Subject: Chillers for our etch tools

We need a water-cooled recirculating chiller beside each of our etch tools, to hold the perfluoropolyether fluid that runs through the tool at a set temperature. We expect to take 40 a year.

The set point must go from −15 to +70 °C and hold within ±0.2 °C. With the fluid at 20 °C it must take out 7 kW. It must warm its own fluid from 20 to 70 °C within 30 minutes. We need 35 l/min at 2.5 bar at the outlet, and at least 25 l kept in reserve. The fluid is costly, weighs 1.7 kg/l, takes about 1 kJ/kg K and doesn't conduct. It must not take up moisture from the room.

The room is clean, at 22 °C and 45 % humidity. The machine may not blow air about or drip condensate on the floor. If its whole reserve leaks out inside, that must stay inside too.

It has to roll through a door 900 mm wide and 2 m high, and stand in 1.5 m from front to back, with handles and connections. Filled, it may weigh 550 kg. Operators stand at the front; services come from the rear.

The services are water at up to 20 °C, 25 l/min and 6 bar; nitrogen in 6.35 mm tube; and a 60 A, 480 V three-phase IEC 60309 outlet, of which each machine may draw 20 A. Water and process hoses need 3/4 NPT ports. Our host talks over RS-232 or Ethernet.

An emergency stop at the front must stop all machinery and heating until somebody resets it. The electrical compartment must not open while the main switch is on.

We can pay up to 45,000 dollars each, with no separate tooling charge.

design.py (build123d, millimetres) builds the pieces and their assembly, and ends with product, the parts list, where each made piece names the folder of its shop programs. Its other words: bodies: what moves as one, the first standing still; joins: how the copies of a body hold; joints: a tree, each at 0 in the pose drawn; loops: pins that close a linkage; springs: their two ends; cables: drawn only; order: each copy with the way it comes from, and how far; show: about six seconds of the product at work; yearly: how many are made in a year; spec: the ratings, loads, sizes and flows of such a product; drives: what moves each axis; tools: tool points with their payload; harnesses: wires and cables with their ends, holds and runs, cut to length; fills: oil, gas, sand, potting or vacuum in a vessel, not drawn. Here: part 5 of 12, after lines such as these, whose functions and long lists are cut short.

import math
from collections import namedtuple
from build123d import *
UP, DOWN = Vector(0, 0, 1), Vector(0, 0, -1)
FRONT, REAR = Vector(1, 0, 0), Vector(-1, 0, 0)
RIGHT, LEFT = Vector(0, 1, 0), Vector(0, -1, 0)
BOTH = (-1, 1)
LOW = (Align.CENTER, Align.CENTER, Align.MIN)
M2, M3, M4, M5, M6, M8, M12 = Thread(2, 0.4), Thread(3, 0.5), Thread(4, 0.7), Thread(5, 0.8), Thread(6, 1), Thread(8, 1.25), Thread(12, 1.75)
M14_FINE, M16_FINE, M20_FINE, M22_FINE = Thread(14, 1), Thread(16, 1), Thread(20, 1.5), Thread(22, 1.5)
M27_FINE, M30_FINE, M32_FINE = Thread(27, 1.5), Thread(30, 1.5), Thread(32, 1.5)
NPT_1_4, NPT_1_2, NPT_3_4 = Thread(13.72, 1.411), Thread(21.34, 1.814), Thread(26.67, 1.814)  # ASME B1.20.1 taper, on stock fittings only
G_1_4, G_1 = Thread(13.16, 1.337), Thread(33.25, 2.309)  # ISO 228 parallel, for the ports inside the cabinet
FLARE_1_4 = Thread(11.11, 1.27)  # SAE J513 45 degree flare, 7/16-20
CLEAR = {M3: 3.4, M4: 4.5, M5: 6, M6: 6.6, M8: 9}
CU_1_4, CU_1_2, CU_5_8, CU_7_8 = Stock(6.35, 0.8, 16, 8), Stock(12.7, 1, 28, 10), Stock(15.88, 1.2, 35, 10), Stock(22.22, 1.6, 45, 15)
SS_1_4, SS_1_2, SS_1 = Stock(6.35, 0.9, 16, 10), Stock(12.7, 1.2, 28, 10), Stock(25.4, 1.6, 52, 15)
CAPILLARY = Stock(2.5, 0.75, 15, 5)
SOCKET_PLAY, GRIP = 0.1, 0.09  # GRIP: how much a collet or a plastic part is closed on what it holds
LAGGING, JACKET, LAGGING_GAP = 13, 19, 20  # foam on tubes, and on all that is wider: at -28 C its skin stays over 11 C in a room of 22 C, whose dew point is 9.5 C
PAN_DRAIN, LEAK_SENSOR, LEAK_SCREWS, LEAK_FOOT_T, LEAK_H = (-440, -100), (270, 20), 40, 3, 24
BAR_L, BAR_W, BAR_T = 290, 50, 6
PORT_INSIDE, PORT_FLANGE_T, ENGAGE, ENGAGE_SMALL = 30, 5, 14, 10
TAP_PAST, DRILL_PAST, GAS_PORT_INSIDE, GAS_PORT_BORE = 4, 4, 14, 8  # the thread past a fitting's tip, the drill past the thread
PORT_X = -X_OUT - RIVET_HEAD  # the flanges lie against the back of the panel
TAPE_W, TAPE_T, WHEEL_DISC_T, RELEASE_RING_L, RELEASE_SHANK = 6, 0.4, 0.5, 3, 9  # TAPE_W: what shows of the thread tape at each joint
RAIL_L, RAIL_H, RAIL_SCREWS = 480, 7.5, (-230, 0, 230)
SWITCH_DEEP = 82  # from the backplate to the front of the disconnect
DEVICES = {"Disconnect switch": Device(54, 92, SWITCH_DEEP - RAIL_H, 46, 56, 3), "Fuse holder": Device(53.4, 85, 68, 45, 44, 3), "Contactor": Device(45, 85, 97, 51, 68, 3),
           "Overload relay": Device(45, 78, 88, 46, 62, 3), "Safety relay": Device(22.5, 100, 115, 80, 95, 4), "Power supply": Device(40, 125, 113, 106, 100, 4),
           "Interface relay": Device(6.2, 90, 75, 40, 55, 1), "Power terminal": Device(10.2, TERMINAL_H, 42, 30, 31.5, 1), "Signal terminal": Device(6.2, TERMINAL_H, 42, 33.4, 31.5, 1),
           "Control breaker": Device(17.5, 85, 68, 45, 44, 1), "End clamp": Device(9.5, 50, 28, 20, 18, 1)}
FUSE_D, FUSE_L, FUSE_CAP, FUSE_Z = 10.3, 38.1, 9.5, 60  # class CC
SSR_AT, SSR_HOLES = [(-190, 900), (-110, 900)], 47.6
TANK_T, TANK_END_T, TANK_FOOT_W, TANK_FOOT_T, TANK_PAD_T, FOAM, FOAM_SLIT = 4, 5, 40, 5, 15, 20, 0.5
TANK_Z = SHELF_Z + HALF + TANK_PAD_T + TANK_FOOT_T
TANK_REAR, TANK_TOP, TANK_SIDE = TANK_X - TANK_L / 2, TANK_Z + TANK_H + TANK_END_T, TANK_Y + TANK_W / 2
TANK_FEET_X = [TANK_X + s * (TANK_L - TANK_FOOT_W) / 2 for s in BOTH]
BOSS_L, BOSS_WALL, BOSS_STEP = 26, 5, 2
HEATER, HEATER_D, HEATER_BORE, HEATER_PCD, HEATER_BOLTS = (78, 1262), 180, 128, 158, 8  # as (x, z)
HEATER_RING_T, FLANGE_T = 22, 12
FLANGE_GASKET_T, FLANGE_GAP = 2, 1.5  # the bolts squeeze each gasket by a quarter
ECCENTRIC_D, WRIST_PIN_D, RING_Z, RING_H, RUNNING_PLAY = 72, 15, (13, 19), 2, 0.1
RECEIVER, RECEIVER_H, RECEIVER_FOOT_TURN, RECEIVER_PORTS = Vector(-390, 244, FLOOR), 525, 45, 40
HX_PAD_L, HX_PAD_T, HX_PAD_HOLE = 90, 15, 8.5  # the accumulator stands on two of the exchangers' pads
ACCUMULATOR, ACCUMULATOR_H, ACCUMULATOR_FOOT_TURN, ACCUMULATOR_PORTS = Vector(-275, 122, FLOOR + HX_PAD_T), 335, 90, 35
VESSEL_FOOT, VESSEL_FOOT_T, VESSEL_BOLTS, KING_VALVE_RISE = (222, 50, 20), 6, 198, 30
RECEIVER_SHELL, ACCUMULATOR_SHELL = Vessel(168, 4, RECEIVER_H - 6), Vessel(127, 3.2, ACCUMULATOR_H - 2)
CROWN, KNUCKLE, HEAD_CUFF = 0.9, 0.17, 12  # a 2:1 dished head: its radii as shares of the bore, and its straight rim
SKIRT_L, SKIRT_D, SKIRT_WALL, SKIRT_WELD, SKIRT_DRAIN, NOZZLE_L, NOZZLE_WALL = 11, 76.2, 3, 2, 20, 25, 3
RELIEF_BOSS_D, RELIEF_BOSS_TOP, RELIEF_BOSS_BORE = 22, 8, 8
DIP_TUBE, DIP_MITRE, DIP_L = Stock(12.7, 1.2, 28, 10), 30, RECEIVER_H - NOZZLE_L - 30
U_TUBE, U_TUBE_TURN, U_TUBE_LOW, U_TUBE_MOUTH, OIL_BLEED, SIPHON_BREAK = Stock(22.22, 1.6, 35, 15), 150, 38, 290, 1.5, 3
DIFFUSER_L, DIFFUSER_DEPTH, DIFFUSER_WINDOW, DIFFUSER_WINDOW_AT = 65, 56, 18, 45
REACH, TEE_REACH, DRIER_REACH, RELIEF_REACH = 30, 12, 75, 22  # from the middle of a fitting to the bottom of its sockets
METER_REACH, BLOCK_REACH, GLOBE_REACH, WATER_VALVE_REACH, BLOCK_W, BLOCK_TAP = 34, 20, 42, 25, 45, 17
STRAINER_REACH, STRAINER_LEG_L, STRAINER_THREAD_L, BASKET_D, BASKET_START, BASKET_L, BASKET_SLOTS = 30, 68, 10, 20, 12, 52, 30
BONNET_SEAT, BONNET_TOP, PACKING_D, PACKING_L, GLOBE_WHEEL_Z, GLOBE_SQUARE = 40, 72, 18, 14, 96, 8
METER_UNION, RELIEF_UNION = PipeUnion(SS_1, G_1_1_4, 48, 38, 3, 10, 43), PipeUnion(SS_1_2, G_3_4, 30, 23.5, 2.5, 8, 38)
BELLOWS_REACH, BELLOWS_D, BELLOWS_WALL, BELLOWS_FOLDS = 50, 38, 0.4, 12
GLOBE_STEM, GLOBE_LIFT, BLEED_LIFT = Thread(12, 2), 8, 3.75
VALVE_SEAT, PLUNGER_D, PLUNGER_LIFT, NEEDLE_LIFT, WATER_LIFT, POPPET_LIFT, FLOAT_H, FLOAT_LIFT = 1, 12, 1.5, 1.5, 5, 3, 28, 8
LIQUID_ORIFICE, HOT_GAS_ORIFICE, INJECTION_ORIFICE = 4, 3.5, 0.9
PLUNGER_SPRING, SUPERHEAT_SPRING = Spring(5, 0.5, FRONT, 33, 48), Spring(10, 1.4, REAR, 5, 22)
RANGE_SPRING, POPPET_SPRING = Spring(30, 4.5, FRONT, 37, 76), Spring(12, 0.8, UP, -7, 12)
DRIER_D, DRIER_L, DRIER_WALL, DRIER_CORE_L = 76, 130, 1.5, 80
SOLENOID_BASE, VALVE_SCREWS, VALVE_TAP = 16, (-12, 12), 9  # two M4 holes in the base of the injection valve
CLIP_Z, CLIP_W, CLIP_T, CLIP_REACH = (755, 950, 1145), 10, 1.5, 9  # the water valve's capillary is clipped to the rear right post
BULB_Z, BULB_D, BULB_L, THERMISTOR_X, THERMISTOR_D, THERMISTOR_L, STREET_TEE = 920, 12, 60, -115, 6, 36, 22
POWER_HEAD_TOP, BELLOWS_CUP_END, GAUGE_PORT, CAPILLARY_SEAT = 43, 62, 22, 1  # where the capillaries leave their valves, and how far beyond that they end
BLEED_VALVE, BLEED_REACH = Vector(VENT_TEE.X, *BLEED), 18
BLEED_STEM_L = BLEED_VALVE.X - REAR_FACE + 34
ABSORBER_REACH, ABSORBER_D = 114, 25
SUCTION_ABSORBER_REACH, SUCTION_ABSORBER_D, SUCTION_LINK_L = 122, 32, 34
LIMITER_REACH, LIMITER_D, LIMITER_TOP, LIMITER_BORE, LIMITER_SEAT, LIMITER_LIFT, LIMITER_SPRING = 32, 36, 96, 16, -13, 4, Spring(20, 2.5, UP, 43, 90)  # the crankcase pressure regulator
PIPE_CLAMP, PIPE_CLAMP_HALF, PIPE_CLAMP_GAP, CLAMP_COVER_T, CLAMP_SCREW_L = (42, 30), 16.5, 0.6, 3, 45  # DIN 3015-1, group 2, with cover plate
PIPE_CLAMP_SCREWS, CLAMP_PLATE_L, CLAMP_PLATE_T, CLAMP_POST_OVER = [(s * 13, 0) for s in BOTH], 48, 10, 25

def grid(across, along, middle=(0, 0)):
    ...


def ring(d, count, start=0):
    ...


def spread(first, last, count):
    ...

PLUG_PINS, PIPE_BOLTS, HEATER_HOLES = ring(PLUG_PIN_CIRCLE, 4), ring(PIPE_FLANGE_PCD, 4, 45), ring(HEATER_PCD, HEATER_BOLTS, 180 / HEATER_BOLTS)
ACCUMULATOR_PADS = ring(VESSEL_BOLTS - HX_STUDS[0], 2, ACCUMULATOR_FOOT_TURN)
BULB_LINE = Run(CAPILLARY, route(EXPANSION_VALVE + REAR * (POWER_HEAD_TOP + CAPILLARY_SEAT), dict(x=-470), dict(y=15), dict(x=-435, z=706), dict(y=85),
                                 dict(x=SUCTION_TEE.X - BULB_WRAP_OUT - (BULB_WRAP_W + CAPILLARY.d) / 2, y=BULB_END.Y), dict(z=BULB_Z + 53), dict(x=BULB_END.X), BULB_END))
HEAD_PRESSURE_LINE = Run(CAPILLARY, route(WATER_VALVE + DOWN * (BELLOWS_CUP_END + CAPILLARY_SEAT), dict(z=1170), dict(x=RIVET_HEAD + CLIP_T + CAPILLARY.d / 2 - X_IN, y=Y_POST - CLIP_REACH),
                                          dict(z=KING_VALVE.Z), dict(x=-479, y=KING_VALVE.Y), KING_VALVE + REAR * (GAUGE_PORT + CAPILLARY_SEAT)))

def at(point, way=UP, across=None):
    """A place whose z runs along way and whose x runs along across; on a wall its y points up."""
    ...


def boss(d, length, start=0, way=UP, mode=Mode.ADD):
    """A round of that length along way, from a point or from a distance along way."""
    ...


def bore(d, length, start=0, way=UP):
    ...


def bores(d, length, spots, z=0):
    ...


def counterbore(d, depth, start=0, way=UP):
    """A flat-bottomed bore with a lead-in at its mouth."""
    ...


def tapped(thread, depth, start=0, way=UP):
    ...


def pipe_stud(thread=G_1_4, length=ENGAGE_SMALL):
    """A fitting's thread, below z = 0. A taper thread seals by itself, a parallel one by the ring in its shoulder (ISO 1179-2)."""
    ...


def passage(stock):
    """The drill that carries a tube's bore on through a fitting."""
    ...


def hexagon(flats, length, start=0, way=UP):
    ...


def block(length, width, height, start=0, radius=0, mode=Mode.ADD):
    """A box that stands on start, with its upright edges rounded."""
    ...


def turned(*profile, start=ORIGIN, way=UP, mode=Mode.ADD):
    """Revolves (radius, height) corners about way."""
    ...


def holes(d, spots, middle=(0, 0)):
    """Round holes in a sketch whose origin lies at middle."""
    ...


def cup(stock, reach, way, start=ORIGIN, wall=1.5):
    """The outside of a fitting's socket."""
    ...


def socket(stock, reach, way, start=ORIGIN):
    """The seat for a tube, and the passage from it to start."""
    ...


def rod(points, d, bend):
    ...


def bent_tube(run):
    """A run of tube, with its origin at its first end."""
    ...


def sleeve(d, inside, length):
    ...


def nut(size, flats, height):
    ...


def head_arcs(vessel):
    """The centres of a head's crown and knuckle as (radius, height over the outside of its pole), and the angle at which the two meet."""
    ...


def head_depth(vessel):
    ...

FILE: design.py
def dished_head(vessel):
    """Lies as a bowl on z = 0."""
    crown, knuckle, angle = head_arcs(vessel)
    with BuildPart(mode=Mode.PRIVATE) as head:
        with BuildSketch(Plane.XZ):
            for less, mode in ((0, Mode.ADD), (vessel.wall, Mode.SUBTRACT)):
                with BuildLine():
                    pole = CenterArc(crown, crown.Y - less, -90, angle) @ 0
                    rim = CenterArc(knuckle, vessel.d / 2 - knuckle.X - less, angle - 90, 90 - angle) @ 1
                    Polyline(rim, rim + (0, HEAD_CUFF), (0, head_depth(vessel)), pole)
                make_face(mode=mode)
        revolve()
    return head.part


def barrel_length(vessel):
    return vessel.top - vessel_low(vessel) - 2 * head_depth(vessel)


def barrel_start(vessel):
    return vessel_low(vessel) + head_depth(vessel)


def vessel_low(vessel):
    """The height of the bottom's pole, as it lies in its skirt."""
    crown = head_arcs(vessel)[0].Y
    return VESSEL_FOOT_T + SKIRT_L - crown + math.sqrt(crown ** 2 - (SKIRT_D / 2 - SKIRT_WALL) ** 2)


def vessel_shell(vessel, foot_turn):
    """Foot, skirt, heads and barrel."""
    with BuildPart(mode=Mode.PRIVATE) as shell:
        with BuildSketch():
            RectangleRounded(*VESSEL_FOOT, rotation=foot_turn)
            Circle(SKIRT_D / 2 + 8)
            holes(CLEAR[M8], ring(VESSEL_BOLTS, 2, foot_turn))
            holes(SKIRT_DRAIN, [(0, 0)])
        extrude(amount=VESSEL_FOOT_T)
        boss(SKIRT_D, SKIRT_L + SKIRT_WELD, VESSEL_FOOT_T)
        bore(SKIRT_D - 2 * SKIRT_WALL, SKIRT_L + SKIRT_WELD, VESSEL_FOOT_T)
        with Locations(at(UP * vessel_low(vessel)), at(UP * vessel.top, DOWN)):
            add(dished_head(vessel))
        boss(vessel.d, barrel_length(vessel), barrel_start(vessel))
        bore(vessel.d - 2 * vessel.wall, barrel_length(vessel), barrel_start(vessel))
    return shell.part


def nozzle_d(stock):
    return round(stock.d) + 2 * NOZZLE_WALL


def nozzle(stock, spot, length, depth):
    """spot: the bottom of its socket; depth: of its passage."""
    boss(nozzle_d(stock), length + stock.socket, spot + DOWN * length)
    counterbore(stock.d + SOCKET_PLAY, stock.socket, spot + UP * stock.socket, DOWN)
    bore(passage(stock), depth, spot, DOWN)


U_TUBE_LEGS = [top - U_TUBE_LOW - U_TUBE.bend for top in (ACCUMULATOR_H - NOZZLE_L, U_TUBE_MOUTH)]


def make_receiver():
    inlet, outlet, relief = (UP * RECEIVER_H + way * RECEIVER_PORTS for way in (FRONT, REAR, RIGHT))
    with BuildPart() as receiver:
        add(vessel_shell(RECEIVER_SHELL, RECEIVER_FOOT_TURN))
        nozzle(CU_5_8, inlet, NOZZLE_L, NOZZLE_L)
        nozzle(CU_1_2, outlet, NOZZLE_L, NOZZLE_L)
        with Locations(outlet + DOWN * NOZZLE_L):
            add(dip_tube())
        boss(RELIEF_BOSS_D, NOZZLE_L + RELIEF_BOSS_TOP, relief + DOWN * NOZZLE_L)
        tapped(G_1_4, ENGAGE_SMALL + TAP_PAST, relief + UP * RELIEF_BOSS_TOP, DOWN)
        bore(RELIEF_BOSS_BORE, NOZZLE_L, relief, DOWN)
    return receiver.part


def dip_tube():
    """Hangs from z = 0 and draws liquid from the bottom; its foot is cut aslant, so that the head can't shut it."""
    with BuildPart(mode=Mode.PRIVATE) as tube:
        boss(DIP_TUBE.d, DIP_L + DIP_TUBE.d, 0, DOWN)
        bore(DIP_TUBE.d - 2 * DIP_TUBE.wall, DIP_L + DIP_TUBE.d, 0, DOWN)
        split(bisect_by=Plane(DOWN * DIP_L, z_dir=UP.rotate(Axis.Y, -DIP_MITRE)))
    return tube.part


def make_accumulator():
    """The inlet is blind, with a window that throws the wet gas along the wall and away from the U-tube's mouth."""
    inlet, outlet = (UP * ACCUMULATOR_H + way * ACCUMULATOR_PORTS for way in (REAR, FRONT))
    with BuildPart() as accumulator:
        add(vessel_shell(ACCUMULATOR_SHELL, ACCUMULATOR_FOOT_TURN))
        nozzle(CU_7_8, inlet, DIFFUSER_L, DIFFUSER_DEPTH)
        bore(DIFFUSER_WINDOW, nozzle_d(CU_7_8) / 2, inlet + DOWN * DIFFUSER_WINDOW_AT, LEFT)
        nozzle(CU_7_8, outlet, NOZZLE_L, NOZZLE_L)
        with Locations(Pos(outlet + DOWN * NOZZLE_L) * Rot(0, 0, U_TUBE_TURN)):
            add(u_tube())
    return accumulator.part


def u_tube():
    """Hangs from z = 0 and takes dry gas from under the top; a hole in its bend meters the oil back, and one in its outlet leg breaks the siphon."""
    (down, up), span = U_TUBE_LEGS, 2 * U_TUBE.bend
    with BuildPart(mode=Mode.PRIVATE) as tube:
        with BuildLine(Plane.XZ) as path:
            Line((0, 0), (0, -down))
            CenterArc((U_TUBE.bend, -down), U_TUBE.bend, 180, 180)
            Line((span, -down), (span, up - down))
        with BuildSketch():
            Circle(U_TUBE.d / 2)
            Circle(U_TUBE.d / 2 - U_TUBE.wall, mode=Mode.SUBTRACT)
        sweep(path=path.line)
        bore(OIL_BLEED, U_TUBE.d, (U_TUBE.bend, 0, -down - U_TUBE.bend), RIGHT)
        bore(SIPHON_BREAK, U_TUBE.d, DOWN * U_TUBE.socket, RIGHT)
    return tube.part


def accumulator_lagging():
    """Shut all round: over the top head and both nozzles, down the shell, and over and under the foot."""
    (length, width, corner), bolts = VESSEL_FOOT, ring(VESSEL_BOLTS, 2, ACCUMULATOR_FOOT_TURN)
    with BuildPart() as jacket:
        boss(ACCUMULATOR_SHELL.d + 2 * JACKET, HX_PAD_T + ACCUMULATOR_H + LAGGING_GAP, -HX_PAD_T)
        block(width + 2 * LAGGING, length + 2 * LAGGING, HX_PAD_T + VESSEL_FOOT_T + JACKET, -HX_PAD_T, radius=corner + LAGGING + 4)
        bore(ACCUMULATOR_SHELL.d, ACCUMULATOR_H)
        block(width, length, VESSEL_FOOT_T, radius=corner, mode=Mode.SUBTRACT)
        bores(nozzle_d(CU_7_8), LAGGING_GAP, ring(2 * ACCUMULATOR_PORTS, 2), ACCUMULATOR_H)
        bores(16, VESSEL_FOOT_T + 6, bolts)
        for x, y in ACCUMULATOR_PADS:
            block(BAR_W, HX_PAD_L, HX_PAD_T, (x, y, -HX_PAD_T), mode=Mode.SUBTRACT)
    return jacket.part


def flare_nose(mode=Mode.ADD):
    """The gauge port on the king valve's back."""
    turned((0, 0), (FLARE_1_4.d / 2, 0), (FLARE_1_4.d / 2, GAUGE_PORT - 3), (FLARE_1_4.d / 2 - 3, GAUGE_PORT), (0, GAUGE_PORT), way=REAR, mode=mode)


def make_king_valve():
    """An angle valve on the receiver's outlet, with its spindle drawn open."""
    with BuildPart() as valve:
        block(24, 24, 32, -16, radius=3)
        boss(M16_FINE.d, 12, 16)
        boss(CU_1_2.d, KING_VALVE_RISE, 0, DOWN)
        flare_nose()
        cup(CU_1_2, REACH, LEFT)
        socket(CU_1_2, REACH, LEFT)
        bore(3, GAUGE_PORT, 0, REAR)
        bore(9, KING_VALVE_RISE, 0, DOWN)
        bore(14, 19, -7)
        turned((0, 4), (3.5, 4), (6, 7), (6, 12), (4, 12), (4, 32), (0, 32))
        block(5.5, 5.5, 8, 32)
    return valve.part


def make_flare_nut():
    with BuildPart() as part:
        hexagon(16, GAUGE_PORT + CAPILLARY_SEAT + CAPILLARY.socket - 13, 13, REAR)
        flare_nose(Mode.SUBTRACT)
        socket(CAPILLARY, CAPILLARY_SEAT, REAR, REAR * GAUGE_PORT)
    return part.part


def make_king_valve_cap():
    with BuildPart() as cap:
        hexagon(19, 28, 16)
        bore(M16_FINE.d, 26, 16)
    return cap.part


def make_safety_valve():
    """z = 0 is the mouth that it sits in."""
    with BuildPart() as valve:
        pipe_stud()
        hexagon(19, 34, 2)
        turned((0, 36), (8, 36), (8, 46), (5, 49), (0, 49))
        bore(6, ENGAGE_SMALL + 8, -ENGAGE_SMALL)
        bore(7, 37, 12)
    return valve.part


# ---- Fittings in the lines; the flow runs along +z, and the head or branch looks along +x

def cups(reach, inlet, outlet=None):
    cup(inlet, reach, DOWN)
    cup(outlet or inlet, reach, UP)


def sockets(reach, inlet, outlet=None):
    socket(inlet, reach, DOWN)
    socket(outlet or inlet, reach, UP)


def tee(stock, branch):
    with BuildPart() as part:
        cups(TEE_REACH, stock)
        cup(branch, TEE_REACH, FRONT, wall=1.2)
        sockets(TEE_REACH, stock)
        bore(branch.d + SOCKET_PLAY, branch.socket, TEE_REACH, FRONT)
        bore(branch.d - 2.2 * branch.wall, TEE_REACH, 0, FRONT)
    return part.part


def make_hot_gas_tee():
    return tee(CU_5_8, CU_1_2)


def make_liquid_tee():
    return tee(CU_1_2, CU_1_4)


def make_suction_tee():
    return tee(CU_7_8, CU_1_4)


def make_vent_tee():
    return tee(SS_1_2, SS_1_2)


def coil_spring(size):
    with BuildPart() as spring:
        boss(size.d, size.fixed - size.moving, size.moving, size.way)
        bore(size.d - 2 * size.wire, size.fixed - size.moving, size.moving, size.way)
    return spring.part


def valve_passages(inlet, outlet, orifice, chamber, height, way):
    """The inlet opens into a chamber on that side of the seat; from behind the orifice a slanted drilling leads to the outlet."""
    behind, stop, mouth = 0.8 * orifice + 2, orifice / 2 + 1.5, UP * (REACH - 2)
    socket(inlet, REACH - stop, DOWN, DOWN * stop)
    socket(outlet, 4, UP, UP * (REACH - 4))
    bore(chamber, height, VALVE_SEAT, way)
    bore(orifice, VALVE_SEAT + behind + orifice / 2, -VALVE_SEAT, -way)
    bore(0.9 * orifice, (mouth + way * behind).length, -way * behind, mouth + way * behind)


def solenoid_body(inlet, outlet, orifice):
    with BuildPart() as body:
        cups(REACH, inlet, outlet)
        block(34, 28, 40, (1, 0, -20), radius=4)
        valve_passages(inlet, outlet, orifice, 18, 7, FRONT)
        bore(PLUNGER_D + RUNNING_PLAY, 18, VALVE_SEAT, FRONT)
    return body.part


def make_liquid_solenoid_valve():
    return solenoid_body(CU_1_2, CU_1_2, LIQUID_ORIFICE)


def make_injection_valve():
    with BuildPart() as valve:
        add(solenoid_body(CU_1_4, CU_1_4, INJECTION_ORIFICE))
        for z in VALVE_SCREWS:
            bore(M4.d, VALVE_TAP, (-SOLENOID_BASE, 0, z), FRONT)
    return valve.part


def make_hot_gas_valve():
    return solenoid_body(CU_1_2, CU_5_8, HOT_GAS_ORIFICE)


def make_armature_tube():
    """With the fixed core in its end."""
    with BuildPart() as tube:
        boss(14, 48, 18, FRONT)
        bore(PLUNGER_D + RUNNING_PLAY, PLUNGER_SPRING.fixed, 0, FRONT)
    return tube.part


def make_solenoid_plunger():
    top = PLUNGER_SPRING.fixed - PLUNGER_LIFT
    with BuildPart() as plunger:
        turned((0, VALVE_SEAT), (4.5, VALVE_SEAT), (4.5, 6), (PLUNGER_D / 2, 8), (PLUNGER_D / 2, top), (0, top), way=FRONT)
        bore(PLUNGER_SPRING.d + 0.5, top, PLUNGER_SPRING.moving, FRONT)
        bore(2, top, (0, PLUNGER_D / 2, 0), FRONT)  # vents the room over it
    return plunger.part


def make_plunger_spring():
    return coil_spring(PLUNGER_SPRING)


def make_solenoid_coil():
    with BuildPart() as coil:
        block(44, 36, 46, (40, 0, -20), radius=4)
        block(26, 26, 18, (40, 0, 26), radius=3)
        bore(14, 50, 16, FRONT)
    return coil.part


DIAPHRAGM_X, DIAPHRAGM_D = 35, 44


def make_expansion_valve():
    floor, rim = DIAPHRAGM_X - 2 - NEEDLE_LIFT, DIAPHRAGM_D / 2
    with BuildPart() as valve:
        cups(REACH, CU_1_2)
        block(30, 24, 32, -16, radius=4)
        boss(18, 28, 0, FRONT)
        hexagon(17, 32, 0, REAR)
        valve_passages(CU_1_2, CU_1_2, 4, M12.d, 32, REAR)
        bore(2 + RUNNING_PLAY, 28, 0, FRONT)
        bore(1.5, 28, (4, 0, 4), FRONT)  # lets the evaporator's pressure under the diaphragm
        turned((6, 28), (10, 28), (rim + 2, DIAPHRAGM_X - 2), (rim + 2, DIAPHRAGM_X + 2), (6, POWER_HEAD_TOP), (0.5, POWER_HEAD_TOP), (0.5, POWER_HEAD_TOP - 2), (6, POWER_HEAD_TOP - 2),
               (rim, DIAPHRAGM_X + 0.3), (rim, DIAPHRAGM_X), (12, floor), (6, floor), way=FRONT)
        capillary_socket(FRONT * POWER_HEAD_TOP, FRONT)
    return valve.part


def capillary_socket(start, way):
    cup(CAPILLARY, CAPILLARY_SEAT, way, start)
    socket(CAPILLARY, CAPILLARY_SEAT, way, start)


def make_expansion_diaphragm():
    with BuildPart() as diaphragm:
        boss(DIAPHRAGM_D, 0.3, DIAPHRAGM_X, FRONT)
    return diaphragm.part


def make_expansion_needle():
    """The bulb's pressure on the diaphragm pushes its cone off the seat, against the spring."""
    with BuildPart() as needle:
        turned((0, -DIAPHRAGM_X), (1, -DIAPHRAGM_X), (1, VALVE_SEAT - 1), (5, VALVE_SEAT + 3), (5, SUPERHEAT_SPRING.moving), (0, SUPERHEAT_SPRING.moving), way=REAR)
        boss(20, 2, DIAPHRAGM_X - 2, FRONT)
    return needle.part


def make_superheat_spring():
    return coil_spring(SUPERHEAT_SPRING)


def make_superheat_screw():
    with BuildPart() as screw:
        boss(M12.d, 10, SUPERHEAT_SPRING.fixed, REAR)
        hexagon(6, 16, SUPERHEAT_SPRING.fixed, REAR)
    return screw.part


def strap_on(stock, d, length):
    """A sensor that lies along a line, whose axis is z."""
    with BuildPart() as part:
        boss(d, length, ((stock.d + d) / 2, 0, -length / 2))
    return part.part


def sensor_strap(stock, d):
    reach = (stock.d + d) / 2
    with BuildPart() as strap:
        for grow, mode in ((0.8, Mode.ADD), (0, Mode.SUBTRACT)):
            boss(stock.d + grow, 10, -5, mode=mode)
            boss(d + grow, 10, (reach, 0, -5), mode=mode)
            block(reach, d - 1 + grow, 10, (reach / 2, 0, -5), mode=mode)
    return strap.part


def make_expansion_bulb():
    middle, half = FRONT * (CU_7_8.d + BULB_D) / 2, BULB_L / 2
    with BuildPart() as bulb:
        add(strap_on(CU_7_8, BULB_D, BULB_L))
        turned((0, 1 - half), (BULB_D / 2 - 1, 1 - half), (BULB_D / 2 - 1, half - 1), (0.5, half - 1), (0.5, half), (0, half), start=middle, mode=Mode.SUBTRACT)
        capillary_socket(middle + UP * half, UP)
    return bulb.part


def make_bulb_capillary():
    return bent_tube(BULB_LINE)


def make_bulb_strap():
    return sensor_strap(CU_7_8, BULB_D)


def make_discharge_sensor():
    return strap_on(CU_5_8, THERMISTOR_D, THERMISTOR_L)


def make_discharge_sensor_strap():
    return sensor_strap(CU_5_8, THERMISTOR_D)


def make_sight_glass():
    with BuildPart() as body:
        cups(REACH, CU_1_2)
        boss(32, 30, -11, FRONT)
        bore(18, 20, -7, FRONT)
        bore(22, 7, 12, FRONT)
        sockets(REACH, CU_1_2)
        boss(3, 19, -8, FRONT)  # the moisture indicator on its stalk
        boss(8, 1, 11, FRONT)
    return body.part


def make_sight_window():
    with BuildPart() as window:
        boss(22, 5, 12, FRONT)
    return window.part


def perforated(z, spots):
    """A plate across the drier, at one end of its core."""
    boss(DRIER_D - 2 * DRIER_WALL, DRIER_WALL, z)
    bores(5, DRIER_WALL, spots, z)


def make_filter_drier():
    with BuildPart() as drier:
        cups(DRIER_REACH, CU_1_2)
        for less, mode in ((0, Mode.ADD), (DRIER_WALL, Mode.SUBTRACT)):
            with BuildPart(mode=mode) as shell:
                Cylinder(DRIER_D / 2 - less, DRIER_L - 2 * less)
                chamfer(shell.edges().filter_by(GeomType.CIRCLE), 20 - less / 2)
        sockets(DRIER_REACH, CU_1_2)
        perforated(DRIER_CORE_L / 2, ring(14, 6) + [(0, 0)])
        perforated(-DRIER_CORE_L / 2 - DRIER_WALL, ring(65, 12))
    return drier.part


def make_drier_core():
    with BuildPart() as core:
        boss(58, DRIER_CORE_L, -DRIER_CORE_L / 2)
        bore(22, DRIER_CORE_L, 15 - DRIER_CORE_L / 2)
        for z in (-15, 5, 25):
            bore(4, DRIER_D, (-DRIER_D / 2, 0, z), FRONT)
    return core.part


def absorber(stock, reach, d):
    """A braided bellows between two copper ends."""
    with BuildPart() as hose:
        cups(reach, stock)
        for way in (UP, DOWN):
            boss(d, reach - 15, 0, way)
            boss(d + 3, 20, reach - 32, way)
        sockets(reach, stock)
    return hose.part


def make_vibration_absorber():
    """Lies along the crankshaft, across the compressor's shake."""
    return absorber(CU_5_8, ABSORBER_REACH, ABSORBER_D)


def make_suction_absorber():
    """Stands over the crank's axis, across the kick of starting and stopping; the loop beyond it takes the rise and fall."""
    return absorber(CU_7_8, SUCTION_ABSORBER_REACH, SUCTION_ABSORBER_D)


def make_suction_regulator():
    """Gas comes in from +x and leaves along -z. It throttles as the compressor's suction nears 5.2 bar (0 C), however hot the coolant is."""
    with BuildPart() as body:
        boss(LIMITER_D, LIMITER_TOP + LIMITER_REACH - 2, 2 - LIMITER_REACH)
        hexagon(24, 10, LIMITER_TOP)  # cap over the setting screw
        cup(CU_7_8, LIMITER_REACH, FRONT)
        cup(CU_7_8, LIMITER_REACH, DOWN)
        socket(CU_7_8, LIMITER_REACH, FRONT)
        socket(CU_7_8, LIMITER_REACH + LIMITER_SEAT, DOWN, UP * LIMITER_SEAT)
        bore(28, 13, UP * LIMITER_SEAT, DOWN)
        bore(LIMITER_BORE + RUNNING_PLAY, LIMITER_SPRING.fixed - LIMITER_SEAT, LIMITER_SEAT)
        bore(28, LIMITER_SPRING.fixed - LIMITER_SPRING.moving + 3, LIMITER_SPRING.moving - 3)
    return body.part


def make_suction_poppet():
    with BuildPart() as poppet:
        disc = LIMITER_SEAT - LIMITER_LIFT
        boss(LIMITER_BORE + 4, 3, UP * disc, DOWN)
        boss(5, LIMITER_SPRING.moving - disc, disc)
        boss(LIMITER_BORE, 30, UP * LIMITER_SPRING.moving, DOWN)
        boss(LIMITER_SPRING.d + 2, 3, UP * LIMITER_SPRING.moving, DOWN)
    return poppet.part


def make_suction_spring():
    return coil_spring(LIMITER_SPRING)


def make_feed_bellows():
    """Takes the 1.4 mm by which the pump's feed grows from -20 to +80 C, and lets its flange be eased back for the gasket."""
    bore_r, crest, pitch = SS_1.d / 2 - SS_1.wall, BELLOWS_D / 2, 2 * (BELLOWS_REACH - 12) / BELLOWS_FOLDS
    with BuildPart() as bellows:
        for way in (UP, DOWN):
            cup(SS_1, 10, way, way * (BELLOWS_REACH - 10))
        boss(2 * (bore_r + BELLOWS_WALL), 2 * BELLOWS_REACH, -BELLOWS_REACH)
        for wall, mode in ((0, Mode.ADD), (BELLOWS_WALL, Mode.SUBTRACT)):
            with BuildSketch(Plane.XZ):
                with GridLocations(0, pitch, 1, BELLOWS_FOLDS):
                    SlotOverall(2 * (crest - wall), 0.6 * pitch - 2 * wall)
                split(bisect_by=Plane.YZ)
            revolve(mode=mode)
        sockets(BELLOWS_REACH, SS_1)
    return bellows.part


def union_tail(union):
    """z = 0 is its sealing face."""
    with BuildPart() as tail:
        boss(union.face, union.collar)
        boss(union.stock.d, union.length - FLANGE_GAP)
        bore(union.stock.d - 2 * union.stock.wall, union.length)
    return tail.part


def union_nut(union):
    """z = 0 is the end face of the body that it screws onto."""
    with BuildPart() as nut:
        hexagon(union.flats, union.engage + FLANGE_GAP + 2 * union.collar, -union.engage)
        bore(union.thread.d, union.engage + FLANGE_GAP + union.collar, -union.engage)
        bore(union.stock.d + 0.6, union.length)
    return nut.part


def union_gasket(union):
    return sleeve(union.face, union.stock.d, FLANGE_GASKET_T)


def make_meter_tail():
    return union_tail(METER_UNION)


def make_meter_union_nut():
    return union_nut(METER_UNION)


def make_meter_gasket():
    return union_gasket(METER_UNION)


def make_relief_tail():
    return union_tail(RELIEF_UNION)


def make_relief_union_nut():
    return union_nut(RELIEF_UNION)


def make_relief_gasket():
    return union_gasket(RELIEF_UNION)


def pipe_clamp_half(stock):
    """Its origin lies on the tube's axis, which runs along y."""
    with BuildPart() as half:
        block(*PIPE_CLAMP, PIPE_CLAMP_HALF - PIPE_CLAMP_GAP / 2, PIPE_CLAMP_GAP / 2, radius=3)
        bore(stock.d, PIPE_CLAMP[1], -PIPE_CLAMP[1] / 2, RIGHT)
        bores(CLEAR[M6], PIPE_CLAMP_HALF, PIPE_CLAMP_SCREWS)
    return half.part


def make_discharge_clamp_half():
    return pipe_clamp_half(CU_5_8)


def make_liquid_clamp_half():
    return pipe_clamp_half(CU_1_2)


def make_clamp_cover():
    """Spreads the screws' load over the whole back of the plastic body."""
    with BuildPart() as cover:
        block(*PIPE_CLAMP, CLAMP_COVER_T, radius=3)
        bores(CLEAR[M6], CLAMP_COVER_T, PIPE_CLAMP_SCREWS)
    return cover.part


BONNET_X, BELLOWS_END = 24, -50  # the water valve's two faces, and the foot of its stem
FOLD_CREST, FOLD_ROOT = 14, 10  # radii of the water valve's bellows

def make_water_regulating_valve():
    """The inlet leads under the seat, the outlet from above it."""
    floor = -BELLOWS_CUP_END
    with BuildPart() as valve:
        cups(WATER_VALVE_REACH, CU_7_8)
        block(2 * BONNET_X, 46, 44, -22, radius=2)
        for side, way in ((-1, DOWN), (1, UP)):
            socket(CU_7_8, WATER_VALVE_REACH - 16, way, way * 16)
            block(15, 20, 29, (side * (VALVE_SEAT + 7.5), 0, side * 4.5 - 14.5), mode=Mode.SUBTRACT)
        bore(17, 2 * VALVE_SEAT, -VALVE_SEAT, FRONT)
        bore(27, 15, VALVE_SEAT, FRONT)
        bore(8 + RUNNING_PLAY, 2 * BONNET_X, -BONNET_X, FRONT)
        turned((0.5, floor), (18, floor), (21, floor + 4), (21, -BONNET_X), (19, -BONNET_X), (19, floor + 5), (17, floor + 2), (0.5, floor + 2), way=FRONT)  # the bellows' cup
        capillary_socket(FRONT * floor, REAR)
    return valve.part


def make_water_valve_stem():
    """With its disc and spring plate; the condensing pressure lifts it."""
    with BuildPart() as stem:
        boss(8, RANGE_SPRING.moving - BELLOWS_END, BELLOWS_END, FRONT)
        boss(22, 5, VALVE_SEAT, FRONT)
        boss(12, 15 - WATER_LIFT, VALVE_SEAT, FRONT)
        boss(RANGE_SPRING.d + 2, 3, RANGE_SPRING.moving - 3, FRONT)
    return stem.part


def make_range_spring():
    return coil_spring(RANGE_SPRING)


def make_range_spring_housing():
    with BuildPart() as housing:
        turned((18, BONNET_X), (20, BONNET_X), (20, 86), (9, 94), (M12.d / 2, 94), (M12.d / 2, 84), (18, 84), way=FRONT)
        bore(10, 44, (BONNET_X + 8, -22, 0), RIGHT)
    return housing.part


def make_range_screw():
    with BuildPart() as screw:
        boss(RANGE_SPRING.d + 2, 3, RANGE_SPRING.fixed, FRONT)
        boss(M12.d, 20, RANGE_SPRING.fixed, FRONT)
        hexagon(8, 27, RANGE_SPRING.fixed, FRONT)
    return screw.part


def make_water_valve_capillary():
    return bent_tube(HEAD_PRESSURE_LINE)


def make_capillary_clip():
    """A P-clip: its screw draws the loop shut."""
    loop = Vector(-CLIP_REACH, -CLIP_W / 2, CLIP_T + CAPILLARY.d / 2)
    with BuildPart() as clip:
        block(CLIP_REACH + CLIP_W / 2, CLIP_W, 2 * CLIP_T, ((CLIP_W / 2 - CLIP_REACH) / 2, 0, 0))
        boss(CAPILLARY.d + 2 * CLIP_T, CLIP_W, loop, RIGHT)
        bore(CAPILLARY.d - GRIP, CLIP_W, loop, RIGHT)
        bore(5.3, 2 * CLIP_T)
    return clip.part


def make_water_valve_bellows():
    folds = [(FOLD_ROOT if k % 2 else FOLD_CREST, x) for k, x in enumerate(spread(-BONNET_X, BELLOWS_END, 12))]
    with BuildPart() as bellows:
        turned(*folds, (FOLD_ROOT, BELLOWS_END - 2), (0, BELLOWS_END - 2), (0, BELLOWS_END), *[(r - 1, x) for r, x in folds[::-1]], way=FRONT)
    return bellows.part


STRAINER_ROOT, STRAINER_LEG = Vector(-6, 0, -12), (UP + FRONT).normalized()


def along_leg(distance):
    return STRAINER_ROOT + STRAINER_LEG * distance


def make_strainer_body():
    """The water enters the open end of the basket in the slanted leg, and leaves through its wall."""
    with BuildPart() as body:
        cups(STRAINER_REACH, CU_7_8)
        turned((0, -28), (12, -28), (17, -22), (17, 22), (12, 28), (0, 28))
        boss(32, STRAINER_LEG_L - 10, along_leg(10), STRAINER_LEG)
        for way, inner in ((DOWN, 12), (UP, 14)):
            socket(CU_7_8, STRAINER_REACH - inner, way, way * inner)
        turned((0, -2), (8.5, -2), (8.5, BASKET_START), (BASKET_D / 2, BASKET_START), (BASKET_D / 2, BASKET_START + 3), (12.5, BASKET_START + 3), (12.5, STRAINER_LEG_L), (0, STRAINER_LEG_L),
               start=STRAINER_ROOT, way=STRAINER_LEG, mode=Mode.SUBTRACT)
        bore(M27_FINE.d, STRAINER_THREAD_L, along_leg(STRAINER_LEG_L), -STRAINER_LEG)
        with BuildSketch(Plane.XZ):  # the cored way from the leg to the outlet
            Polygon((-6, 10), (6, -2), (6, 16), (-6, 16), align=None)
        extrude(amount=7, both=True, mode=Mode.SUBTRACT)
    return body.part


def make_strainer_basket():
    with BuildPart() as basket:
        boss(BASKET_D, BASKET_L, BASKET_START)
        bore(BASKET_D - 1, BASKET_L, BASKET_START)
        with Locations((0, 0, BASKET_START + 5)), PolarLocations(BASKET_D / 2, BASKET_SLOTS, 180 / BASKET_SLOTS):
            Box(3, 0.8, BASKET_L - 13, align=LOW, mode=Mode.SUBTRACT)
    return basket.part


def make_strainer_cap():
    with BuildPart() as cap:
        boss(M27_FINE.d, STRAINER_THREAD_L, STRAINER_LEG_L - STRAINER_THREAD_L)
        boss(33, 3, STRAINER_LEG_L)
        hexagon(22, 11, STRAINER_LEG_L)
        bore(BASKET_D, BASKET_L, BASKET_START)
    return cap.part


def make_flowmeter():
    with BuildPart() as meter:
        boss(METER_UNION.thread.d, 2 * METER_REACH, -METER_REACH)
        hexagon(43, 38, -19)
        boss(22, 26, 0, FRONT)
        bore(SS_1.d - 2 * SS_1.wall, 2 * METER_REACH, -METER_REACH)
        bore(M16_FINE.d, 14, 13, FRONT)
    return meter.part


def make_flow_pickup():
    with BuildPart() as pickup:
        boss(M16_FINE.d, 13, 13, FRONT)
        boss(20, 40, 26, FRONT)
    return pickup.part


def make_flow_turbine():
    with BuildPart() as turbine:
        boss(8, 12, -6)
        boss(3, 24, -12)
        with PolarLocations(6.5, 6):
            Box(7, 0.8, 9, rotation=(35, 0, 0))
    return turbine.part


def make_flow_straightener():
    """Its vanes hold the turbine's bearing in the middle of the bore."""
    with BuildPart() as vanes:
        with Locations(UP * 8), PolarLocations(7, 3):
            Box(14, 1, 14, align=LOW)
        turned((10.3, 8), (12, 8), (12, 22), (10.3, 22))
        boss(SS_1.d - 2 * SS_1.wall, METER_REACH, mode=Mode.INTERSECT)
        turned((0, 6.2), (4, 6.2), (4, 22), (1, 26), (0, 26))
        bore(3 + RUNNING_PLAY, 13)
    return vanes.part


POPPET_SEAT = -10


def make_relief_valve():
    with BuildPart() as valve:
        boss(RELIEF_UNION.thread.d, 2 * RELIEF_REACH, -RELIEF_REACH)
        hexagon(27, 20, -10)
        bore(SS_1_2.d - 2 * SS_1_2.wall, 2 * RELIEF_REACH, -RELIEF_REACH)
        bore(16.4, POPPET_SPRING.fixed - POPPET_SEAT, POPPET_SEAT)
    return valve.part


def make_relief_poppet():
    """Gas passes its flats and its cross hole."""
    with BuildPart() as poppet:
        hexagon(14, POPPET_SPRING.fixed - POPPET_SEAT - POPPET_LIFT, POPPET_SEAT)
        bore(POPPET_SPRING.d + 0.4, 20, POPPET_SPRING.moving)
        bore(5, 20, (0, -10, -3), RIGHT)
    return poppet.part


def make_poppet_spring():
    return coil_spring(POPPET_SPRING)


def make_globe_valve_body():
    with BuildPart() as body:
        cups(GLOBE_REACH, SS_1)
        turned((0, -36), (18, -36), (28, -26), (31, -12), (31, 12), (28, 26), (18, 36), (0, 36))
        boss(40, BONNET_SEAT, 0, FRONT)
        for side, way in ((-1, DOWN), (1, UP)):  # the inlet leads under the seat, the outlet from above it
            socket(SS_1, GLOBE_REACH - 20, way, way * 20)
            block(17, 22, 38, (side * 11.5, 0, side * 7 - 19), mode=Mode.SUBTRACT)
        bore(20, 8, -6, FRONT)
        bore(27, BONNET_SEAT, 0, FRONT)
        bore(M30_FINE.d, ENGAGE, BONNET_SEAT - ENGAGE, FRONT)
    return body.part


def make_globe_valve_bonnet():
    """z = 0 is the seat; the open disc stops on its lower end."""
    with BuildPart() as bonnet:
        boss(M22_FINE.d, BONNET_TOP - 6 - GLOBE_LIFT, 6 + GLOBE_LIFT)
        boss(M30_FINE.d, ENGAGE - 2, BONNET_SEAT - ENGAGE + 2)
        hexagon(36, 10, BONNET_SEAT)
        bore(GLOBE_STEM.d, BONNET_TOP)
        bore(PACKING_D, PACKING_L, BONNET_TOP + 1 - PACKING_L)
    return bonnet.part


def make_stem_packing():
    return sleeve(PACKING_D, GLOBE_STEM.d, PACKING_L)


def make_packing_nut():
    with BuildPart() as part:
        hexagon(27, 16, BONNET_TOP - 10)
        bore(M22_FINE.d, 11, BONNET_TOP - 10)
        bore(GLOBE_STEM.d + 0.4, 16, BONNET_TOP - 10)
    return part.part


def handwheel(d, z):
    with BuildSketch(Plane.XY.offset(z - 2)) as web:
        Circle(d / 2 - 3)
        with PolarLocations(0.3 * d, 4):
            Ellipse(0.075 * d, 0.16 * d, mode=Mode.SUBTRACT)
    extrude(web.sketch, 2.5)
    with Locations((0, 0, z)):
        Torus(d / 2 - 3, 2.6)
        with PolarLocations(d / 2 - 1.5, 4, 45):
            Cylinder(3.8, 3.4)
    boss(0.4 * d, 6, z - 4)


def make_globe_valve_stem():
    """Disc and stem, drawn open; z = 0 is the seat."""
    with BuildPart() as stem:
        boss(25, 6, GLOBE_LIFT)
        boss(GLOBE_STEM.d, GLOBE_WHEEL_Z - GLOBE_LIFT, GLOBE_LIFT)
        block(GLOBE_SQUARE, GLOBE_SQUARE, 6, GLOBE_WHEEL_Z)
        boss(M8.d, 9, GLOBE_WHEEL_Z + 6)
    return stem.part


def make_flow_handwheel():
    with BuildPart() as wheel:
        handwheel(80, 4)
        block(GLOBE_SQUARE, GLOBE_SQUARE, 6, mode=Mode.SUBTRACT)
    return wheel.part


def make_bleed_valve_body():
    """An angle valve: z runs from the inlet up the stem, and the outlet looks along +x."""
    shoulder = BLEED_VALVE.X - PORT_X
    with BuildPart() as body:
        block(24, 24, 30, -14, radius=3)
        boss(22, shoulder)
        boss(M16_FINE.d, 14, shoulder)
        for way in (DOWN, FRONT):
            cup(SS_1_2, BLEED_REACH, way)
        for way in (DOWN, FRONT):
            bore(SS_1_2.d + SOCKET_PLAY, SS_1_2.socket, BLEED_REACH, way)
            bore(6, BLEED_REACH, 0, way)
        bore(14, 6 + BLEED_LIFT, -6)
        bore(M8.d, shoulder + 14)
    return body.part


def make_bleed_valve_stem():
    with BuildPart() as stem:
        boss(10, 6, -6)
        boss(M8.d, BLEED_STEM_L)
        block(5.5, 5.5, 6, BLEED_STEM_L)
        boss(M5.d, 7, BLEED_STEM_L + 6)
    return stem.part


def make_bleed_valve_wheel():
    with BuildPart() as wheel:
        handwheel(45, 4)
        block(5.5, 5.5, 6, mode=Mode.SUBTRACT)
    return wheel.part


def make_bleed_wheel_disc():
    return sleeve(24, 5.3, WHEEL_DISC_T)


def make_handle_nut():
    return nut(M5, 11, 4)


def make_panel_nut():
    return nut(M16_FINE, 21, 4)


# ---- Sensors and heater; z = 0 is the mouth that each sits in

def sensor(d, height, probe=0, thread=G_1_4):
    with BuildPart() as part:
        pipe_stud(thread)
        hexagon(19, 8, 2)
        boss(d, height, 10)
        if probe:
            boss(5, probe, 0, DOWN)
    return part.part


def make_temperature_probe():
    return sensor(12, 28, 26)


def make_high_pressure_switch():
    with BuildPart() as switch:
        add(sensor(26, 34, thread=NPT_1_4))
        boss(5, 3, (9, 0, 44))  # reset button
    return switch.part


def make_low_pressure_switch():
    return sensor(26, 34, thread=NPT_1_4)


def make_pressure_transmitter():
    return sensor(22, 40)


def make_street_tee():
    """Its branch looks along +x."""
    with BuildPart() as part:
        pipe_stud()
        hexagon(19, 5, 2)  # lock nut
        block(20, 20, 2 * STREET_TEE - 7, 7, radius=2)
        boss(19, STREET_TEE, UP * STREET_TEE, FRONT)
        for way in (UP, FRONT):
            bore(G_1_4.d, ENGAGE_SMALL + 2, (UP + way) * STREET_TEE, -way)
        bore(8, 2 * STREET_TEE, -ENGAGE_SMALL)
        bore(7, STREET_TEE, UP * STREET_TEE, FRONT)
    return part.part


def make_pipe_plug():
    with BuildPart() as plug:
        pipe_stud()
        hexagon(19, 6, 2)
    return plug.part


def make_leak_sensor():
    """Optical, as the coolant doesn't conduct; liquid runs in under its window."""
    with BuildPart() as part:
        block(LEAK_SCREWS + 12, 24, LEAK_FOOT_T, radius=5)
        boss(22, LEAK_H)
        block(14, 24, 1, mode=Mode.SUBTRACT)
        bores(CLEAR[M4], LEAK_FOOT_T, ring(LEAK_SCREWS, 2))
    return part.part


FLOAT_Z = {"empty": 1338, "low": 1386}  # the underside of each float on its lower collar


def make_level_switch():
    mouth = TANK_TOP + BOSS_L
    with BuildPart() as switch:
        pipe_stud(G_1, ENGAGE)
        hexagon(41, 10, 2)
        boss(18, 10, 12)
        boss(8, mouth - FLOAT_Z["empty"] + 8, 0, DOWN)
        for z in FLOAT_Z.values():
            for collar_z in (z - 3, z + FLOAT_H + FLOAT_LIFT):
                boss(13, 3, collar_z - mouth)
    return switch.part


def make_level_float():
    with BuildPart() as part:
        boss(28, FLOAT_H)
        fillet(part.edges().filter_by(GeomType.CIRCLE), 6)
        bore(8.4, FLOAT_H)
    return part.part


# Each element is folded to six legs: 2890 cm2 in all, 1.6 W/cm2, so that in still coolant at 80 C the sheaths stay under its boiling point and under the cut-out.
HAIRPIN_D, HAIRPIN_L, HAIRPIN_FOLD, HAIRPIN_BEND, HAIRPINS = 10, 255, 15, 9, 6  # HAIRPIN_FOLD: from the flange to the near bends
HAIRPIN_LEGS = [Vector(r, 0).rotate(Axis.Z, angle) for r, angle in ((38, 75), (57, 70), (57, 90), (57, 110), (38, 105), (19, 105))]  # the first and the last pass the flange
SHEATH_TOP, BUSH_L, TERMINAL_L = 48, 10, 14  # a 9 washer on a terminal is 10 from the next, 12 from the box and 8 from the cut-out's stem
HEATER_BOX_D, HEATER_BOX_LOW, HEATER_BOX_TOP, HEATER_GLAND_Z, HEATER_BOX_BORE = 118, 42, 118, 94, 110
HEATER_LID_T, LID_SEAL_T, LID_EAR, LID_SCREWS = 2, 1.5, 12, ring(126, 4, 45)
HEATER_LID_Z = HEATER_BOX_TOP + 0.8 * LID_SEAL_T
HEATER_BOX_FLOOR, HEATER_LEAD = HEATER_BOX_LOW + 3, Vector(0, -76, HEATER_GLAND_Z)
WELL_D, WELL_L, LIMIT_STEM_D, LIMIT_Z, LIMIT_Y, LIMIT_LEAD = 8, 180, 5, 84, 32, Vector(64, 18, HEATER_GLAND_Z)
WELL = HAIRPIN_LEGS[2] + LEFT * (HAIRPIN_D + WELL_D) / 2  # against the highest sheath, the first to run dry


def cold_end_holes():
    with PolarLocations(0, HAIRPINS):
        bores(HAIRPIN_D, HEATER_BOX_FLOOR, [(leg.X, leg.Y) for leg in (HAIRPIN_LEGS[0], HAIRPIN_LEGS[-1])])


def make_immersion_heater():
    """Flange, thermowell and terminal box. The box stands off on the elements' cold ends, so that it stays above the dew point; the well ends in its floor."""
    with BuildPart() as heater:
        boss(HEATER_D, FLANGE_T)
        boss(HEATER_BOX_D, HEATER_BOX_TOP - HEATER_BOX_LOW, HEATER_BOX_LOW)
        hexagon(24, 22, HEATER_LEAD, RIGHT)
        for x, y in LID_SCREWS:
            boss(LID_EAR, LID_EAR, (x, y, HEATER_BOX_TOP), DOWN)
        bores(M4.d, LID_EAR, LID_SCREWS, HEATER_BOX_TOP - LID_EAR)
        bore(HEATER_BOX_BORE, HEATER_BOX_TOP, HEATER_BOX_FLOOR)
        boss(WELL_D, WELL_L + HEATER_BOX_FLOOR, WELL + DOWN * WELL_L)
        bore(LIMIT_STEM_D + RUNNING_PLAY, WELL_L + HEATER_BOX_FLOOR - 2, WELL + UP * HEATER_BOX_FLOOR, DOWN)
        bore(12, LIMIT_LEAD.X, LIMIT_LEAD, REAR)
        bores(CLEAR[M8], FLANGE_T, HEATER_HOLES)
        cold_end_holes()
    return heater.part


def make_overtemperature_switch():
    """Sits in the heater's terminal box, with its stem down the thermowell and its reset button under the lid."""
    with BuildPart() as switch:
        block(26, 40, 22, (0, LIMIT_Y, LIMIT_Z), radius=3)
        boss(LIMIT_STEM_D, WELL_L + LIMIT_Z - 4, WELL + UP * LIMIT_Z, DOWN)
        boss(12, LIMIT_LEAD.X, LIMIT_LEAD, REAR)
        boss(6, 26, (0, LIMIT_Y, LIMIT_Z))
    return switch.part


def make_heater_lid():
    with BuildPart() as lid:
        boss(HEATER_BOX_D, HEATER_LID_T, HEATER_LID_Z)
        for x, y in LID_SCREWS:
            boss(LID_EAR, HEATER_LID_Z + HEATER_LID_T - HEATER_BOX_TOP, (x, y, HEATER_BOX_TOP))
        bores(CLEAR[M4], LID_EAR, LID_SCREWS, HEATER_BOX_TOP)
        bore(HEATER_BOX_D, HEATER_LID_Z - HEATER_BOX_TOP, HEATER_BOX_TOP)
    return lid.part


def make_heater_lid_seal():
    return sleeve(HEATER_BOX_D, HEATER_BOX_BORE, LID_SEAL_T)


def make_heater_lagging():
    """From the tank's foam, over the flange and its bolts, to the floor of the terminal box; it is pared over the tank's foot."""
    low = FOAM - HEATER_RING_T - FLANGE_GAP
    with BuildPart() as cap:
        boss(HEATER_D + 2 * JACKET, HEATER_BOX_LOW - low, low)
        bore(HEATER_D, FLANGE_T - low, low)
        bore(HEATER_BOX_BORE - 2, HEATER_BOX_LOW)
        bores(16, 7, HEATER_HOLES, FLANGE_T)
        block(TANK_FOOT_W + 2 * LAGGING, 2 * JACKET, HEATER_BOX_LOW - low, (HEATER[0] - TANK_FEET_X[1], TANK_Z - HEATER[1], low), mode=Mode.SUBTRACT)
    return cap.part


def make_heater_hairpin():
    levels = (SHEATH_TOP, -HAIRPIN_L, -HAIRPIN_FOLD, -HAIRPIN_L, -HAIRPIN_FOLD, -HAIRPIN_L, SHEATH_TOP)
    corners = [leg + UP * z for k, leg in enumerate(HAIRPIN_LEGS) for z in levels[k:k + 2]]
    with BuildPart() as hairpin:
        add(rod(corners, HAIRPIN_D, HAIRPIN_BEND))
        for tip in (corners[0], corners[-1]):
            boss(HAIRPIN_D - 1, BUSH_L, tip)  # the ceramic bush between the earthed sheath and the terminal's nuts
            boss(M4.d, BUSH_L + TERMINAL_L, tip)
    return hairpin.part


# ---- Switchgear; z = 0 is the backplate, and the rails run along x

def make_mounting_rail():
    """IEC 60715 top hat, 35 x 7.5."""
    with BuildPart() as rail:
        block(RAIL_L, 27, RAIL_H)
        block(RAIL_L, 35, 1, RAIL_H - 1)
        block(RAIL_L, 25, RAIL_H, 1, mode=Mode.SUBTRACT)
        bores(CLEAR[M4], 1, [(x, 0) for x in RAIL_SCREWS])
    return rail.part


def rail_device(piece):
    width, height, depth, nose, shoulder, _ = DEVICES[piece]
    with BuildPart() as device:
        block(width, height, shoulder + 5.5, RAIL_H - 5.5)
        block(width, nose, depth, RAIL_H)
        block(width, 34, RAIL_H, mode=Mode.SUBTRACT)
        block(width, 35.2, 1.2, RAIL_H - 1.2, mode=Mode.SUBTRACT)
        bores(min(7, width - 2), 4, [(x, s * (height + nose) / 4) for x in poles_of(piece) for s in BOTH], RAIL_H + shoulder - 4)
    return device.part


def make_disconnect_switch():
    with BuildPart() as switch:
        add(rail_device("Disconnect switch"))
        bore(20.1, 30, SWITCH_DEEP - 30)
        bore(26.2, 4.2, SWITCH_DEEP - 30.1)
    return switch.part


def poles_of(piece):
    size = DEVICES[piece]
    return [size.width * ((k + 0.5) / size.poles - 0.5) for k in range(size.poles)]


def front_of(piece):
    return RAIL_H + DEVICES[piece].depth


def make_fuse_holder():
    """Each cartridge lies in a drawer with a finger grip and a window."""
    poles, front = poles_of("Fuse holder"), front_of("Fuse holder")
    with BuildPart() as holder:
        add(rail_device("Fuse holder"))
        for x in poles:
            block(14, 5, 6, (x, 19, front))
            block(FUSE_D, FUSE_L, FUSE_D, (x, 0, FUSE_Z - FUSE_D / 2), mode=Mode.SUBTRACT)
            block(5, 16, front, (x, 0, FUSE_Z), mode=Mode.SUBTRACT)
        for a, b in zip(poles, poles[1:]):
            block(0.8, DEVICES["Fuse holder"].nose, 22, ((a + b) / 2, 0, front - 22), mode=Mode.SUBTRACT)
    return holder.part


def make_fuse_cartridge():
    with BuildPart() as cartridge:
        boss(FUSE_D - 0.6, FUSE_L, -FUSE_L / 2)
        for way in (UP, DOWN):
            boss(FUSE_D, FUSE_CAP, FUSE_L / 2 - FUSE_CAP, way)
    return cartridge.part


def make_contactor():
    front = front_of("Contactor")
    with BuildPart() as contactor:
        add(rail_device("Contactor"))
        block(26, 14, 5, front - 5, mode=Mode.SUBTRACT)  # the contact carrier shows in a window
        block(10, 6, 5, (0, 3, front - 5))
        for x, y in grid(DEVICES["Contactor"].width / 3, 68):  # barriers between the poles
            block(1.5, 17, 16, (x, y, RAIL_H + DEVICES["Contactor"].shoulder))
    return contactor.part


def make_overload_relay():
    front = front_of("Overload relay")
    with BuildPart() as relay:
        add(rail_device("Overload relay"))
        boss(16, 2, (-9, 6, front))  # current dial
        block(10, 1.5, 2, (-9, 6, front + 0.5), mode=Mode.SUBTRACT)
        for y in (-10, 10):  # test and reset
            block(9, 9, 4, (13, y, front))
    return relay.part


def make_safety_relay():
    return rail_device("Safety relay")


def make_power_supply():
    with BuildPart() as supply:
        add(rail_device("Power supply"))
        with Locations(*[(0, s * DEVICES["Power supply"].height / 2, z) for s in BOTH for z in spread(60, 96, 7)]):  # vents
            Box(30, 4, 3, mode=Mode.SUBTRACT)
    return supply.part


def make_interface_relay():
    return rail_device("Interface relay")


def make_power_terminal():
    return rail_device("Power terminal")


def make_earth_terminal():
    return make_power_terminal()


def make_control_breaker():
    return rail_device("Control breaker")


def make_end_clamp():
    return rail_device("End clamp")


def make_signal_terminal():
    return rail_device("Signal terminal")


def make_solid_state_relay():
    with BuildPart() as relay:
        block(45, 60, 3, radius=2)
        block(45, 36, 23)
        for x, y in grid(29, 46):
            block(16, 14, 18, (x, y, 0))
        bores(CLEAR[M4], 3, [(0, s * SSR_HOLES / 2) for s in BOTH])
    return relay.part
